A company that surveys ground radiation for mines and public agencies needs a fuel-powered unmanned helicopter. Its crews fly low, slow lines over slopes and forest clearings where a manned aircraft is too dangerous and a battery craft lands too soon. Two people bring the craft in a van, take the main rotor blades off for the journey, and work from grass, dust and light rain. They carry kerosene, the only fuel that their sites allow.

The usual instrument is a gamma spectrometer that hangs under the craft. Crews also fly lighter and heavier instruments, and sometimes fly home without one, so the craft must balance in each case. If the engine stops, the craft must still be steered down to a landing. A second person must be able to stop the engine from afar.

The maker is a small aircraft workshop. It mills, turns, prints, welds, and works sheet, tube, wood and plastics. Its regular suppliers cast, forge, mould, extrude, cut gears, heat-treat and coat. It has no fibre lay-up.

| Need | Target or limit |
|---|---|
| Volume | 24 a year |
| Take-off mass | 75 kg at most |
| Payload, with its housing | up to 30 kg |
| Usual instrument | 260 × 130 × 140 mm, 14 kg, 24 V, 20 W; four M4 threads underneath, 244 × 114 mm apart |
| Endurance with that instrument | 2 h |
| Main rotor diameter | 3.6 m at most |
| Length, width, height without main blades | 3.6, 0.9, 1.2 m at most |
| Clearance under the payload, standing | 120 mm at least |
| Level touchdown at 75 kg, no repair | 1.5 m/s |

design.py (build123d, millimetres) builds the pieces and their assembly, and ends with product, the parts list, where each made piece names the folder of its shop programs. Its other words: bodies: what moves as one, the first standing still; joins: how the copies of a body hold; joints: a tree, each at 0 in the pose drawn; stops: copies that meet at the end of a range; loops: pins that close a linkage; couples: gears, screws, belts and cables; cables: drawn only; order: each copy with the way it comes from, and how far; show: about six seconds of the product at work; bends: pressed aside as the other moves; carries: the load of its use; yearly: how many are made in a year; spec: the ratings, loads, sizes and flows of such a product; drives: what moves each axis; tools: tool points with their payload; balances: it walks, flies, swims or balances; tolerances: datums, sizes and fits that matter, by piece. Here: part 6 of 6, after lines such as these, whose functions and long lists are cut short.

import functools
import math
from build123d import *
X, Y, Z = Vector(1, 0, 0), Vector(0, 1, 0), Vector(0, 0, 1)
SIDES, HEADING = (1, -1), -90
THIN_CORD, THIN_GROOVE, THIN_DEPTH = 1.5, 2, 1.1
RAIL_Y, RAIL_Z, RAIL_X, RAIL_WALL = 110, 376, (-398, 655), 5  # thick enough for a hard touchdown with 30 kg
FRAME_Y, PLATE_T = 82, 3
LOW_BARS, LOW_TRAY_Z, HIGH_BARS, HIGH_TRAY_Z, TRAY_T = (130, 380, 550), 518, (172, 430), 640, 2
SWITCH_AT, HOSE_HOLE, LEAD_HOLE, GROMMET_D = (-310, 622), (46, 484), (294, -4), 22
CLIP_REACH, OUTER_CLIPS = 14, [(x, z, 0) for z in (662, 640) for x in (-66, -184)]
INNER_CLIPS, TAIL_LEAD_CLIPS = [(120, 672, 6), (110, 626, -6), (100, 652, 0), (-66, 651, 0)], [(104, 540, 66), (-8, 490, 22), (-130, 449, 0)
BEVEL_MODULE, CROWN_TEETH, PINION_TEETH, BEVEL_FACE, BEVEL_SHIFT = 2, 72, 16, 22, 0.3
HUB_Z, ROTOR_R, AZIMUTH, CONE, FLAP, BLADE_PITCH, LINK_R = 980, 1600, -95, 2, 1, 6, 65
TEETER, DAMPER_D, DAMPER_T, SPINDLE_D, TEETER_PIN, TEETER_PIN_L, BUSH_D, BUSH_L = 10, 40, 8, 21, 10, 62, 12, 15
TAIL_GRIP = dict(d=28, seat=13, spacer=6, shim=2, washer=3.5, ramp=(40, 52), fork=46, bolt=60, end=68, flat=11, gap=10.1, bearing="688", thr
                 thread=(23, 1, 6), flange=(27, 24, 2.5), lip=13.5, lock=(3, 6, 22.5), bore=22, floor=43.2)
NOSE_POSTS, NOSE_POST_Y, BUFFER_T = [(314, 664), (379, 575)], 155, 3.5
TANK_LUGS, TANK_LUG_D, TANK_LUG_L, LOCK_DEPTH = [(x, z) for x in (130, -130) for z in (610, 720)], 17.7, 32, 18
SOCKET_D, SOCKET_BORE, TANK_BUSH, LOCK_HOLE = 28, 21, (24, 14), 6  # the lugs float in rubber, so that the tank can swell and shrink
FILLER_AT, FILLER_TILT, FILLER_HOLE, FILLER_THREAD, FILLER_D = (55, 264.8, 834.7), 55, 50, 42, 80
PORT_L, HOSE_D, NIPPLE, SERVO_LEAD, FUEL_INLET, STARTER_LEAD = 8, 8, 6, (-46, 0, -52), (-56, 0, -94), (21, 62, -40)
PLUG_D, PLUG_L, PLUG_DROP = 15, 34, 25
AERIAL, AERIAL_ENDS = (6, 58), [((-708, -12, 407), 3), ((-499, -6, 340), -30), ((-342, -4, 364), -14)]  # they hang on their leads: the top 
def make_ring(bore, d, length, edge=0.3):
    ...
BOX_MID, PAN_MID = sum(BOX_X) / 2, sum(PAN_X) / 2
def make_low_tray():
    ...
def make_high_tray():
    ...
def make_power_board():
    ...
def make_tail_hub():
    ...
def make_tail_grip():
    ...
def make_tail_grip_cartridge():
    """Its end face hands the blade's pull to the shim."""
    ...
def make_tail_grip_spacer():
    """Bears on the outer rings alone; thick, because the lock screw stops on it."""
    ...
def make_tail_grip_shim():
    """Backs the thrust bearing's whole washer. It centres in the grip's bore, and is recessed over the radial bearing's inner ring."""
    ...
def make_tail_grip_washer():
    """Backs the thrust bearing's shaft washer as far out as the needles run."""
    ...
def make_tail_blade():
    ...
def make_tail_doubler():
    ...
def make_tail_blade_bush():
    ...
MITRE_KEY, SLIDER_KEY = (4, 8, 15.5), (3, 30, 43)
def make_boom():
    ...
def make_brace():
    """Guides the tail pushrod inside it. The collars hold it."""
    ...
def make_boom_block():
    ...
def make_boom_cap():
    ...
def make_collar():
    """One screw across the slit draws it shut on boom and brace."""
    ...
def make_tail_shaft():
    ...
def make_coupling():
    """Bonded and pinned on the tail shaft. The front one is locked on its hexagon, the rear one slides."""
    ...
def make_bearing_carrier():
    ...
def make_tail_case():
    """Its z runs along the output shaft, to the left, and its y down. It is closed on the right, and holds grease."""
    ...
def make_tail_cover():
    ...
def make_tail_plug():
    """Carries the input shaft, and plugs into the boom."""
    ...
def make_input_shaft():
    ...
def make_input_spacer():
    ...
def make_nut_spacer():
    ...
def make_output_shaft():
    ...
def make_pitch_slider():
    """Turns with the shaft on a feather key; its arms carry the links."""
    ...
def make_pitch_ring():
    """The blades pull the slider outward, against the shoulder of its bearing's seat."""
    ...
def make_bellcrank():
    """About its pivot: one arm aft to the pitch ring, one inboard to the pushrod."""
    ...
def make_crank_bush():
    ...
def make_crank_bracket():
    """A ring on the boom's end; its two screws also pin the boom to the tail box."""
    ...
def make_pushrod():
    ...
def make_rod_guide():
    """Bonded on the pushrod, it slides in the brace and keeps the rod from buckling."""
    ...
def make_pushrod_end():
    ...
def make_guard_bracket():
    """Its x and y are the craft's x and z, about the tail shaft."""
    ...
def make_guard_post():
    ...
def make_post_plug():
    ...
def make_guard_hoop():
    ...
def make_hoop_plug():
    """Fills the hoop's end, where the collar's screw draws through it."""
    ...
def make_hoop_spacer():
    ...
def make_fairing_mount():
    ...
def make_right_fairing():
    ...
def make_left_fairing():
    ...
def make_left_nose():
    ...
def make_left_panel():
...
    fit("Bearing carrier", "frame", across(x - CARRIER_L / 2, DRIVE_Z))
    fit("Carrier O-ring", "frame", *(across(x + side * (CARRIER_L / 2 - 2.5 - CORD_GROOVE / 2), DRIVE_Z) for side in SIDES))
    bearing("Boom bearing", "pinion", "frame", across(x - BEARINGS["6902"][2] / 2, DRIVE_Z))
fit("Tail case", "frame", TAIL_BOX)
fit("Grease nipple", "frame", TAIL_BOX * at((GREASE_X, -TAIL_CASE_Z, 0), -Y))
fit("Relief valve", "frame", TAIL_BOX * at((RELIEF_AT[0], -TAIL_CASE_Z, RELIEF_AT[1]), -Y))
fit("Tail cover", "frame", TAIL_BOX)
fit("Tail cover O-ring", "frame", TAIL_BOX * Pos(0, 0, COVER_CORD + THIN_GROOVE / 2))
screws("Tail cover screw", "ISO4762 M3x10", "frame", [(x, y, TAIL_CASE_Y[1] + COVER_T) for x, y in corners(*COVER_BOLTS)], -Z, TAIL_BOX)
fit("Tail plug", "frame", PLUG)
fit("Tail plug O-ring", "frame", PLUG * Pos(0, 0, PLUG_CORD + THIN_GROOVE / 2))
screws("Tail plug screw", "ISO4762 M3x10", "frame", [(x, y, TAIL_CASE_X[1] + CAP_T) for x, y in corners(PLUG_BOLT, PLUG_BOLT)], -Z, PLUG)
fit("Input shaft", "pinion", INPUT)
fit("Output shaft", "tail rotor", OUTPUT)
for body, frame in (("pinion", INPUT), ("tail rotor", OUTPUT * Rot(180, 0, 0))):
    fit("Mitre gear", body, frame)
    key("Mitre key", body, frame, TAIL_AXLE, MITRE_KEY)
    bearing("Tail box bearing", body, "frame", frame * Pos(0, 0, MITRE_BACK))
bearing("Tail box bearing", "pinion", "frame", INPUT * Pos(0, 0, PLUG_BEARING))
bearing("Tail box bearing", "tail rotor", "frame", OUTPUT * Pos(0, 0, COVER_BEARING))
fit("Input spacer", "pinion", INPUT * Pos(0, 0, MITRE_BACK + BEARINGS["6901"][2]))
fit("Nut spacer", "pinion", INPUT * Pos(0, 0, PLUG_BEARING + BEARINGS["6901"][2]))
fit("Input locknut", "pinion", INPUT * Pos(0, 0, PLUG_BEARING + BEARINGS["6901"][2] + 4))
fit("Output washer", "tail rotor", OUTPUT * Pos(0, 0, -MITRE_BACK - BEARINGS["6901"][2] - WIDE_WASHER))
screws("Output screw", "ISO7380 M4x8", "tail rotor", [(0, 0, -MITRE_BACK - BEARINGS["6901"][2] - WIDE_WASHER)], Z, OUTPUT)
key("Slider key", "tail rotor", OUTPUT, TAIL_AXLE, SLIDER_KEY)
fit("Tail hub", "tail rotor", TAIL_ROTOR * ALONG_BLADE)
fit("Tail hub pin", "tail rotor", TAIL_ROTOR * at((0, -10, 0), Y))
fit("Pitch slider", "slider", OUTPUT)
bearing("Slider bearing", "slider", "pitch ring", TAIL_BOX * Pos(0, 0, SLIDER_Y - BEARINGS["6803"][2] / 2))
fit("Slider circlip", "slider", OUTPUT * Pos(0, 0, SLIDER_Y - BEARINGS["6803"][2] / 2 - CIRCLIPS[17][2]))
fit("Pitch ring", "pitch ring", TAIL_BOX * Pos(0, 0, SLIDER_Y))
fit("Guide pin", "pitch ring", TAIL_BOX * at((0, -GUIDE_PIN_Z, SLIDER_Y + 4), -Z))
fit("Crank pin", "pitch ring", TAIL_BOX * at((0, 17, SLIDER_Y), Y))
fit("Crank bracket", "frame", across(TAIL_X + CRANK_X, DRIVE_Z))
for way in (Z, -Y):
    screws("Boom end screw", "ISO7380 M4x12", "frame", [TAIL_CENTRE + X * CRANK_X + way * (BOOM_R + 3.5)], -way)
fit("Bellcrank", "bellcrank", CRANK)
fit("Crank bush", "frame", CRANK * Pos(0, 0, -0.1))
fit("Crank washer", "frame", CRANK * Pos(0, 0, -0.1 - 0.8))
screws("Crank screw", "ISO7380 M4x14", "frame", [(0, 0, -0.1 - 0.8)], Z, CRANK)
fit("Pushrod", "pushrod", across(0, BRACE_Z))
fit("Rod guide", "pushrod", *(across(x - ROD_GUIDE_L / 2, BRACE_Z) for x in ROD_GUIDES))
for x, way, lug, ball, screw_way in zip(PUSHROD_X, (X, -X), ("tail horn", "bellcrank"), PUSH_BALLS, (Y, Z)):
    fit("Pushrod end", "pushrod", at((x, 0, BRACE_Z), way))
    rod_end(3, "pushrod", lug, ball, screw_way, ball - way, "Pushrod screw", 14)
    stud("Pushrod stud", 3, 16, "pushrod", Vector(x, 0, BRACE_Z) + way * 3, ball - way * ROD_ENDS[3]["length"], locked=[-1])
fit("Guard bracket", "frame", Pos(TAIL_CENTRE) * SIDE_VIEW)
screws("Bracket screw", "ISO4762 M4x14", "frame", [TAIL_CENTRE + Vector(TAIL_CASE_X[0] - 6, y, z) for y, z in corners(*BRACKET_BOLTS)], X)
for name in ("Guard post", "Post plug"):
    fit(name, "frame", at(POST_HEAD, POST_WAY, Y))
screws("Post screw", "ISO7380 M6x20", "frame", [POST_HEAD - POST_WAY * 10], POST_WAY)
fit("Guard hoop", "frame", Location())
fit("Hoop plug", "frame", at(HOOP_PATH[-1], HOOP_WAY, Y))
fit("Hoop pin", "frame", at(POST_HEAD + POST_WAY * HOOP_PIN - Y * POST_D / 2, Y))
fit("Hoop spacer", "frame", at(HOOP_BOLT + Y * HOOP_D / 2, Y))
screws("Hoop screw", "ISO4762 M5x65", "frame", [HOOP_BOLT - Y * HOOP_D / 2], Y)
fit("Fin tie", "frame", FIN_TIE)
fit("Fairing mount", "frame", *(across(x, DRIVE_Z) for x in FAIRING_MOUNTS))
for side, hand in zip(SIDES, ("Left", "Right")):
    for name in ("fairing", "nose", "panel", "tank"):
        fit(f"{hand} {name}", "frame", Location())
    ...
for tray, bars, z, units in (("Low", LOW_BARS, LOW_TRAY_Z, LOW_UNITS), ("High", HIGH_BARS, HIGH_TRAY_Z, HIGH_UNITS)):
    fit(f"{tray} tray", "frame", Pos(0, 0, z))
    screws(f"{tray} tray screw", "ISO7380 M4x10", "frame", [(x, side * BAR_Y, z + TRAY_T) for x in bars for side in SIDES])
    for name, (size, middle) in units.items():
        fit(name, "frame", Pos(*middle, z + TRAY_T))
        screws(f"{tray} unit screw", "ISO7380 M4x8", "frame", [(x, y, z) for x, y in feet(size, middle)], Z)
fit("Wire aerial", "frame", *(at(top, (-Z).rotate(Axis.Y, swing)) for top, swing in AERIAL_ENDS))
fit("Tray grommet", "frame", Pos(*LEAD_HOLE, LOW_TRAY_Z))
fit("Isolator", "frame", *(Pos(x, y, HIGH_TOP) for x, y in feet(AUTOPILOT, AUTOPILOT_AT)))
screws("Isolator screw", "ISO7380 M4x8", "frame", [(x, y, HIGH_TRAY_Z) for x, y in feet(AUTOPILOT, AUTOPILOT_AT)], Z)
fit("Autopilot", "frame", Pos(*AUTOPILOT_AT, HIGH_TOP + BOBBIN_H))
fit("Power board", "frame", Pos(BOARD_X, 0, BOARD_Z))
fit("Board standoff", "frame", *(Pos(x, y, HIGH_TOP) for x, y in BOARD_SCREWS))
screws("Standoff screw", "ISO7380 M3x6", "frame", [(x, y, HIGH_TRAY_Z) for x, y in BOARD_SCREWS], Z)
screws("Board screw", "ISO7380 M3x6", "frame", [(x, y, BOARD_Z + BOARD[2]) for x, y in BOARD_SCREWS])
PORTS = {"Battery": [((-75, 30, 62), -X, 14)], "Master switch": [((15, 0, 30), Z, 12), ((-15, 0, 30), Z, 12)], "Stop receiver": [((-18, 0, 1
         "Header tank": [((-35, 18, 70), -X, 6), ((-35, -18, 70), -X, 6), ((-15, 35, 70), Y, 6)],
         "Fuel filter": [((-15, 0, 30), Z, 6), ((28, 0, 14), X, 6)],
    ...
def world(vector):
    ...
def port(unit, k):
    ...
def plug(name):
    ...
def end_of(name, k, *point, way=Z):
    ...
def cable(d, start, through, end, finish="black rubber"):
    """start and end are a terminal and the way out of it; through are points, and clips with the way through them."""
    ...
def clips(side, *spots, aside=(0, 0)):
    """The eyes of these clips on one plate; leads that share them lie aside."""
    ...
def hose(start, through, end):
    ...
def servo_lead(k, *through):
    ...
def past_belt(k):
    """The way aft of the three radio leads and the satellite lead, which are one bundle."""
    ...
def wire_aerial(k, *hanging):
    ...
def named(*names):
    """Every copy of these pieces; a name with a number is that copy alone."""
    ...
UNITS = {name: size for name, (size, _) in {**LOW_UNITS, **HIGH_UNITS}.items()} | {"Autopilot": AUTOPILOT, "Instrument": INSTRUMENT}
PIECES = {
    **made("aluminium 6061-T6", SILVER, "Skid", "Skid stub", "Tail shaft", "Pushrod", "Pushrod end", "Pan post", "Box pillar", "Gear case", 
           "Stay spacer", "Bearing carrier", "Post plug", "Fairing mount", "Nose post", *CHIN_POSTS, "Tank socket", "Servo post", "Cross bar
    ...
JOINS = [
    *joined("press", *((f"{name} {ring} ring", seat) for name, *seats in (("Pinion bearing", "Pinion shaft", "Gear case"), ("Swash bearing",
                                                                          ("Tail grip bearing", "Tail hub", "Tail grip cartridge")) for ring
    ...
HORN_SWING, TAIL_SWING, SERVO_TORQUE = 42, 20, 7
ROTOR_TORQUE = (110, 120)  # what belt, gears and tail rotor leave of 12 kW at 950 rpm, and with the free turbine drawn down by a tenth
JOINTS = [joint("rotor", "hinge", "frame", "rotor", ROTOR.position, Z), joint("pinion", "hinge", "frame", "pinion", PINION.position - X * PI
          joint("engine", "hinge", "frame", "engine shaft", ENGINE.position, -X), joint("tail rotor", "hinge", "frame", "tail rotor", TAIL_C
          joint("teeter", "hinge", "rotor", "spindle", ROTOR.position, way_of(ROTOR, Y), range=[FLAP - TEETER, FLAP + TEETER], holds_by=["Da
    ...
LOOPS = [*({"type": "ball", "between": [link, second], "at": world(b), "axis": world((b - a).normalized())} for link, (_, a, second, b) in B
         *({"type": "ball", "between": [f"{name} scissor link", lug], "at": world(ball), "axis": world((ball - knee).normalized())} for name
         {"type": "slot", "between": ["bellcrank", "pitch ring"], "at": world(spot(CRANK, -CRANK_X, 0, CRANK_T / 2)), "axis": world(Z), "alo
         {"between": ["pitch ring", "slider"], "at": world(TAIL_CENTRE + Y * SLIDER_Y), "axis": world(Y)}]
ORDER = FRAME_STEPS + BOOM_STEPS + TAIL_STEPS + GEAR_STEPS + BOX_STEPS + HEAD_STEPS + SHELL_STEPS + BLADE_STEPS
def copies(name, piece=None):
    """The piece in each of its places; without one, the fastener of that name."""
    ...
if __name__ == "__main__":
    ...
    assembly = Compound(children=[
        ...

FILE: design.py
        *copies("Tail grip", make_tail_grip()),  # Tail grip
        *copies("Tail grip cartridge", make_tail_grip_cartridge()),  # Tail grip cartridge
        *copies("Tail grip lock screw"),  # Tail grip lock screw
        *copies("Tail grip bearing inner ring", make_race("688", outer=False)),  # Tail grip bearing inner ring
        *copies("Tail grip bearing outer ring", make_race("688", outer=True)),  # Tail grip bearing outer ring
        *copies("Tail grip spacer", make_tail_grip_spacer()),  # Tail grip spacer
        *copies("Tail grip shim", make_tail_grip_shim()),  # Tail grip shim

        *copies("Tail grip thrust cage", make_thrust_race(TAIL_GRIP["thrust"], housing=True)),  # Tail grip thrust cage
        *copies("Tail grip thrust race", make_thrust_race(TAIL_GRIP["thrust"], housing=False)),  # Tail grip thrust race
        *copies("Tail grip washer", make_tail_grip_washer()),  # Tail grip washer
        *copies("Tail grip screw"),  # Tail grip screw
        *copies("Tail blade", make_tail_blade()),  # Tail blade
        *copies("Tail doubler", make_tail_doubler()),  # Tail doubler
        *copies("Tail blade bush", make_tail_blade_bush()),  # Tail blade bush
        *copies("Tail blade bolt"),  # Tail blade bolt
        *copies("Tail blade washer", make_ring(6.4, 12, 1.6, 0)),  # Tail blade washer
        *copies("Tail blade nut"),  # Tail blade nut
        *copies("Rod end M3", make_rod_end(3)),  # Rod end M3
        *copies("Rod end ball M3", make_rod_ball(3)),  # Rod end ball M3
        *copies("Tail ball screw"),  # Tail ball screw
        *copies("Slider screw"),  # Slider screw
        *copies("Tail stud"),  # Tail stud
        *copies("Lock nut M3"),  # Lock nut M3
        *copies("Boom", make_boom()),  # Boom
        *copies("Brace", make_brace()),  # Brace
        *copies("Boom block", make_boom_block()),  # Boom block
        *copies("Boom cap", make_boom_cap()),  # Boom cap
        *copies("Boom clamp screw"),  # Boom clamp screw
        *copies("Collar", make_collar()),  # Collar
        *copies("Collar screw"),  # Collar screw
        *copies("Satellite aerial", make_fitting((5, 0), (20, 6), (15, 22), start=-6)),  # Satellite aerial
        *copies("Tail shaft", make_tail_shaft()),  # Tail shaft
        *copies("Coupling", make_coupling()),  # Coupling
        *copies("Coupling pin", make_ring(1.8, 3, 20)),  # Coupling pin
        *copies("Coupling screw"),  # Coupling screw
        *copies("Bearing carrier", make_bearing_carrier()),  # Bearing carrier
        *copies("Carrier O-ring", make_o_ring(38)),  # Carrier O-ring
        *copies("Boom bearing inner ring", make_race("6902", outer=False)),  # Boom bearing inner ring
        *copies("Boom bearing outer ring", make_race("6902", outer=True)),  # Boom bearing outer ring
        *copies("Tail case", make_tail_case()),  # Tail case
        *copies("Grease nipple", make_fitting((6, 0), (8, 3), (4, 6), (6.5, 10), start=-5.5)),  # Grease nipple
        *copies("Relief valve", make_fitting((6, 0), (8, 5), start=-5.5, bore=1.5)),  # Relief valve
        *copies("Tail cover O-ring", make_o_ring(33, THIN_CORD)),  # Tail cover O-ring
        *copies("Tail plug O-ring", make_o_ring(31, THIN_CORD)),  # Tail plug O-ring
        *copies("Tail cover", make_tail_cover()),  # Tail cover
        *copies("Tail cover screw"),  # Tail cover screw
        *copies("Tail plug", make_tail_plug()),  # Tail plug
        *copies("Tail plug screw"),  # Tail plug screw
        *copies("Input shaft", make_input_shaft()),  # Input shaft
        *copies("Output shaft", make_output_shaft()),  # Output shaft
        *copies("Mitre gear", make_mitre_gear()),  # Mitre gear
        *copies("Mitre key", make_key(*MITRE_KEY)),  # Mitre key
        *copies("Tail box bearing inner ring", make_race("6901", outer=False)),  # Tail box bearing inner ring
        *copies("Tail box bearing outer ring", make_race("6901", outer=True)),  # Tail box bearing outer ring
        *copies("Input spacer", make_input_spacer()),  # Input spacer
        *copies("Nut spacer", make_nut_spacer()),  # Nut spacer
        *copies("Input locknut", make_locknut(12)),  # Input locknut
        *copies("Output washer", make_ring(4.3, 15, WIDE_WASHER, 0)),  # Output washer
        *copies("Output screw"),  # Output screw
        *copies("Slider key", make_key(*SLIDER_KEY)),  # Slider key
        *copies("Tail hub", make_tail_hub()),  # Tail hub
        *copies("Tail hub pin", make_ring(1.8, 3, 20)),  # Tail hub pin
        *copies("Pitch slider", make_pitch_slider()),  # Pitch slider
        *copies("Slider bearing inner ring", make_race("6803", outer=False)),  # Slider bearing inner ring
        *copies("Slider bearing outer ring", make_race("6803", outer=True)),  # Slider bearing outer ring
        *copies("Slider circlip", make_circlip(17)),  # Slider circlip
        *copies("Pitch ring", make_pitch_ring()),  # Pitch ring
        *copies("Guide pin", make_pin(4, 28)),  # Guide pin
        *copies("Crank pin", make_pin(4, 24)),  # Crank pin
        *copies("Crank bracket", make_crank_bracket()),  # Crank bracket
        *copies("Boom end screw"),  # Boom end screw
        *copies("Bellcrank", make_bellcrank()),  # Bellcrank
        *copies("Crank bush", make_crank_bush()),  # Crank bush
        *copies("Crank washer", make_ring(4.3, 9, 0.8, 0)),  # Crank washer
        *copies("Crank screw"),  # Crank screw
        *copies("Pushrod", make_pushrod()),  # Pushrod
        *copies("Rod guide", make_rod_guide()),  # Rod guide
        *copies("Pushrod end", make_pushrod_end()),  # Pushrod end
        *copies("Pushrod screw"),  # Pushrod screw
        *copies("Pushrod stud"),  # Pushrod stud
        *copies("Guard bracket", make_guard_bracket()),  # Guard bracket
        *copies("Bracket screw"),  # Bracket screw
        *copies("Guard post", make_guard_post()),  # Guard post
        *copies("Post plug", make_post_plug()),  # Post plug
        *copies("Post screw"),  # Post screw
        *copies("Guard hoop", make_guard_hoop()),  # Guard hoop
        *copies("Hoop plug", make_hoop_plug()),  # Hoop plug
        *copies("Hoop pin", make_ring(1.8, 3, 20)),  # Hoop pin
        *copies("Hoop spacer", make_hoop_spacer()),  # Hoop spacer
        *copies("Hoop screw"),  # Hoop screw
        *copies("Fin tie", make_fin_tie()),  # Fin tie
        *copies("Fairing mount", make_fairing_mount()),  # Fairing mount
        *copies("Left fairing", make_left_fairing()),  # Left fairing
        *copies("Left nose", make_left_nose()),  # Left nose
        *copies("Left panel", make_left_panel()),  # Left panel
        *copies("Left tank", make_left_tank()),  # Left tank
        *copies("Fairing washer", make_ring(3, 9, 1.5, 0)),  # Fairing washer
        *copies("Fairing screw"),  # Fairing screw
        *copies("Nose buffer", make_ring(4, 14, BUFFER_T)),  # Nose buffer
        *copies("Nose washer", make_ring(4, 14, BUFFER_T)),  # Nose washer
        *copies("Nose screw"),  # Nose screw
        *copies("Chin washer", make_ring(3, 9, 1.5, 0)),  # Chin washer
        *copies("Chin screw"),  # Chin screw
        *copies("Tank lug", make_tank_lug()),  # Tank lug
        *copies("Tank bush", make_ring(TANK_LUG_D - 0.2, *TANK_BUSH)),  # Tank bush
        *copies("Tank lock screw"),  # Tank lock screw
        *copies("Filler boss", make_filler_boss()),  # Filler boss
        *copies("Filler seal", make_ring(FILLER_THREAD, 60, 1.2, 0)),  # Filler seal
        *copies("Filler neck", make_filler_neck()),  # Filler neck
        *copies("Filler cap", make_filler_cap()),  # Filler cap
        *copies("Outlet boss", make_outlet_boss()),  # Outlet boss
        *copies("Outlet seal", make_o_ring(7.5, THIN_CORD)),  # Outlet seal
        *copies("Hose elbow", make_hose_elbow()),  # Hose elbow
        *copies("Outlet nut", make_outlet_nut()),  # Outlet nut
        *copies("Right fairing", make_right_fairing()),  # Right fairing
        *copies("Right nose", make_right_nose()),  # Right nose
        *copies("Right panel", make_right_panel()),  # Right panel
        *copies("Right tank", make_right_tank()),  # Right tank
        *copies("Low tray", make_low_tray()),  # Low tray
        *copies("Low tray screw"),  # Low tray screw
        *copies("Battery", make_unit(UNITS["Battery"], PORTS["Battery"])),  # Battery
        *copies("Low unit screw"),  # Low unit screw
        *copies("Header tank", make_unit(UNITS["Header tank"], PORTS["Header tank"])),  # Header tank
        *copies("Fuel filter", make_unit(UNITS["Fuel filter"], PORTS["Fuel filter"])),  # Fuel filter
        *copies("Fuel pump", make_unit(UNITS["Fuel pump"], PORTS["Fuel pump"])),  # Fuel pump
        *copies("Fuel valve", make_unit(UNITS["Fuel valve"], PORTS["Fuel valve"])),  # Fuel valve
        *copies("Master switch", make_master_switch()),  # Master switch
        *copies("High tray", make_high_tray()),  # High tray
        *copies("High tray screw"),  # High tray screw
        *copies("Engine controller", make_unit(UNITS["Engine controller"], PORTS["Engine controller"])),  # Engine controller
        *copies("High unit screw"),  # High unit screw
        *copies("Radio", make_unit(UNITS["Radio"], PORTS["Radio"])),  # Radio
        *copies("Wire aerial", make_pin(*AERIAL)),  # Wire aerial
        *copies("Stop receiver", make_unit(UNITS["Stop receiver"], PORTS["Stop receiver"])),  # Stop receiver
        *copies("Tray grommet", make_grommet(TRAY_T)),  # Tray grommet
        *copies("Isolator", make_isolator()),  # Isolator
        *copies("Isolator screw"),  # Isolator screw
        *copies("Autopilot", make_unit(UNITS["Autopilot"], PORTS["Autopilot"])),  # Autopilot
        *copies("Power board", make_power_board()),  # Power board
        *copies("Board standoff", make_standoff()),  # Board standoff
        *copies("Standoff screw"),  # Standoff screw
        *copies("Board screw"),  # Board screw
    ])

# Supply rails
#   24 V bus, 30 A: the battery (24 V, 30 A, through the master switch) and the starter-generator (26 V, 15 A, through the engine controller) feed the power board through a fuse each.
#   Servo rail, 24 V, 2 A each and 5 A at peak: straight from the bus to a fuse and a socket for each, with no contact that could open in flight; its lead carries supply, command and the servo's own encoder.
#   Fuel rail, 24 V, 2 A: through the fuel relay to the engine controller, whose logic, pump, valve and starter gate it feeds. Without it the valve shuts and the starter is dead.
#   Stop circuit, 24 V, 0.1 A: the locking stop switch, or from afar the stop receiver on a radio link of its own, drops the fuel relay, and so the drive of both rotors.
#     The servos stay live for autorotation, whatever fails in this circuit; on the ground the master switch cuts them.
#   5 V, 1.5 A: the board's converter feeds the autopilot, and through it the radio, both rotor speed pickups, and the satellite aerial with its compass.
#   Payload, 24 V, 2.5 A: a fused socket, and the lead that loops to the plug on the box. No axis has a brake.
# The plugs inside the shells, the ear clamps on the hoses and the ties between the clips are left out, and each lead is drawn as one core
CABLES = [
    cable(6, port("Battery", 0), [(340, 24, 586), (284, 12, 592)], port("Master switch", 0)),
    cable(6, port("Master switch", 1), [(244, 16, 594), (296, 44, 608), (329, 46, 632), (331, 42, 676), (312, 42, 696), (294, 42, 676)], plug("battery")),
    cable(4, port("Stop receiver", 0), [(444, -58, 696), (380, -44, 708), (310, -14, 712), (250, 30, 706)], plug("receiver")),
    cable(5, port("Engine controller", 1), [(340, 36, 706), (312, 24, 706)], plug("generator")),
    cable(4, port("Engine controller", 2), [(342, 19, 698), (310, 4, 694)], plug("fuel")),
    cable(7, port("Engine controller", 0), [(352, 60, 716), (200, 64, 700), *clips(1, INNER_CLIPS[0]), (40, 83, 668), *clips(1, *OUTER_CLIPS[:2]), (-216, 97, 684), (-230, 80, 716), (-230, 62, 772)],
          end_of("Engine", 0, *STARTER_LEAD, way=X)),
    cable(3, port("Engine controller", 3), [(364, -4, 642), (345, 15, 604), (323, 41, 584)], port("Fuel pump", 2)),
    cable(3, port("Engine controller", 4), [(382, -4, 642), (358, -22, 604), (323, -42, 586)], port("Fuel valve", 2)),
    cable(3, port("Engine controller", 5), [(410, 25, 704), (440, 20, 710)], port("Autopilot", 1)),
    cable(5, plug("autopilot"), [(290, -50, 700), (400, -16, 724), (440, -9, 716)], port("Autopilot", 0)),
    cable(3, port("Radio", 0), [(412, -35, 700), (440, -26, 709)], port("Autopilot", 2)),
    *(cable(3, end_of("Speed pickup", k, 0, 0, 26), [(58, side * 46, 652), (110, side * 52, 672), (175, side * 56, 716), (440, side * 24, 738), (474, side * 16, 722)], port("Autopilot", 3 + k)) for k, side in enumerate(SIDES)),
    cable(2.5, end_of("Satellite aerial", 0, 10, 0, 3, way=X), [(-790, 0, 585), (-765, 0, 584), (-740, 0, 584), (-440, 0, 584), (-410, 0, 584), (-385, -1, 587), (-350, -6, 598), (-272, -32, 602), *past_belt(3)[::-1], (170, -66, 693), (230, -40, 732), (440, 0, 742), (476, 0, 722)],
          port("Autopilot", 5), "#9a9c9e plastic"),
    servo_lead(0, (186, -16, 678), (165, -2, 672), (144, 22, 676)),
    servo_lead(1, (186, 2, 682), (158, 28, 672), (134, 58, 655), *clips(1, *INNER_CLIPS[2:]), (-94, 50, 664)),
    servo_lead(2, (186, -46, 678), (150, -56, 660), *clips(-1, *INNER_CLIPS[2:]), (-94, -50, 664)),
    servo_lead(3, (186, 24, 672), (156, 34, 648), (128, 52, 600), *clips(1, TAIL_LEAD_CLIPS[0]), (70, 68, 503), *clips(1, *TAIL_LEAD_CLIPS[1:]), (-246, 66, 462), (-278, 65, 482), (-266, 65, 499)),
    cable(3, plug("stop"), [(188, 48, 674), (160, 62, 652), (140, 68, 632), *clips(1, INNER_CLIPS[1]), (40, 83, 632), *clips(1, *OUTER_CLIPS[2:]), (-222, 84, 630), (-254, 56, 622), (-298, 50, 622)],
          end_of("Stop switch", 0, 0, 0, -18.1, way=-Z)),
    cable(5, plug("payload"), [(294, -24, 674), (310, -24, 691), (326, -24, 674), (326, -18, 620), (294, -4, 570), (*LEAD_HOLE, LOW_TRAY_Z), (306, -8, 486), (380, -40, 432), (500, -95, 406), (540, -136, 385), (545, -131, 263), (548, -98, 201),
                               (546, -60, 182), (541, -26, 198)], end_of("Payload plug", 0, PLUG_DROP, 0, PLUG_L - PLUG_D / 2, way=X), "dark grey plastic"),
    wire_aerial(0, (-420, -16, 503), (-630, -14, 503), (-692, -12, 460)),
    wire_aerial(1, (-420, -10, 498), (-540, -8, 494), (-535, -6, 410)),
    wire_aerial(2, (-345, -22, 470), (-354, -4, 412)),
    *(hose(end_of("Hose elbow", k, 20, 0, 8, way=X), [(26, side * 150, 446), (41, side * 110, 476), (HOSE_HOLE[0], side * FRAME_Y, HOSE_HOLE[1]), (58, side * 60, 486), (92, side * 46, 522), (102, y, 566)], port("Header tank", k))
      for k, (side, y) in enumerate(((1, 8), (-1, -54)))),
    hose(port("Header tank", 2), [], port("Fuel filter", 0)), hose(port("Fuel filter", 1), [], port("Fuel pump", 0)), hose(port("Fuel pump", 1), [(382, 0, 534)], port("Fuel valve", 0)),
    hose(port("Fuel valve", 1), [(248, -46, 560), (243, -50, 596), (218, -55, 617), (168, -63, 618), *clips(-1, INNER_CLIPS[1]), (56, -86, 632), (4, -108, 654), *clips(-1, *OUTER_CLIPS[:2]), (-212, -97, 680), (-226, -83, 708), (-248, -62, 729)],
         end_of("Engine", 0, *FUEL_INLET))]

product = {
    "name": "Unmanned turbine helicopter, 75 kg class", "yearly": 24, "balances": True,
    "pieces": PIECES, "bodies": BODIES, "joins": JOINS, "joints": JOINTS, "loops": LOOPS, "cables": CABLES, "order": ORDER,
    "couples": [{"follows": "pinion", "drive": "rotor", "ratio": CROWN_TEETH / PINION_TEETH, "between": ["Pinion-1", "Crown gear-1"]},
                {"follows": "engine", "drive": "pinion", "between": ["Small pulley-1", "Big pulley-1"], "belt": "Belt-1"},
                {"follows": "tail rotor", "drive": "pinion", "ratio": 1, "between": ["Mitre gear-2", "Mitre gear-1"]}],
    "stops": [{"joint": "teeter", "at": FLAP + side * TEETER, "between": ["Spindle-1", "Hub-1"]} for side in SIDES],
    "tolerances": {"together": [["Side plate", "Gear case"], ["Side plate", "Bulkhead"]]},
    "bends": [[damper, "Spindle-1"] for damper in named("Damper")],
    "drives": [{"joint": "rotor", "by": ["Engine-1", "Engine shaft-1"], "rated": ROTOR_TORQUE[0], "peak": ROTOR_TORQUE[1], "speed": 5700},
               *({"joint": body.replace("horn", "servo"), "by": [f"Servo-{k}", f"Servo output-{k}"], "rated": SERVO_TORQUE, "peak": 2 * SERVO_TORQUE, "speed": 300} for k, (body, *_) in enumerate(SERVOS, 1))],
    "tools": [{"on": "Rail-1", "at": world((BOX_MID, 0, RAIL_Z)), "payload_kg": 30}],
    "carries": [{"on": named("Rail"), "newtons": 300}],
    "spec": {"grams": 53700, "volts": 24,  # an estimate without fuel: 36 kg empty, the payload box, and the 14 kg instrument in it
             # From each filler to its sump's elbow; from there the fuel runs in the hoses and through bought units
             "flows": [{"of": "kerosene", "bar": 0.05, "in": world(spot(neck, 0, 0, 24)), "out": world(spot(elbow, 16, 0, 8)), "bore": 3} for neck, elbow in zip(PLACES["Filler neck"], PLACES["Hose elbow"])]},
    "show": [{"move": {"rotor": 180}, "seconds": 1.5},
             {"move": {"rotor": 540, "front servo": 17, "left servo": 17, "right servo": -17, "tail servo": -18}, "seconds": 1.5, "steady": True},
             {"move": {"rotor": 900, "front servo": -16, "left servo": 13, "right servo": -13, "tail servo": 18}, "seconds": 1.5, "steady": True},
             {"move": {"rotor": 1080, "front servo": 0, "left servo": 0, "right servo": 0, "tail servo": 0}, "seconds": 1.5}]}
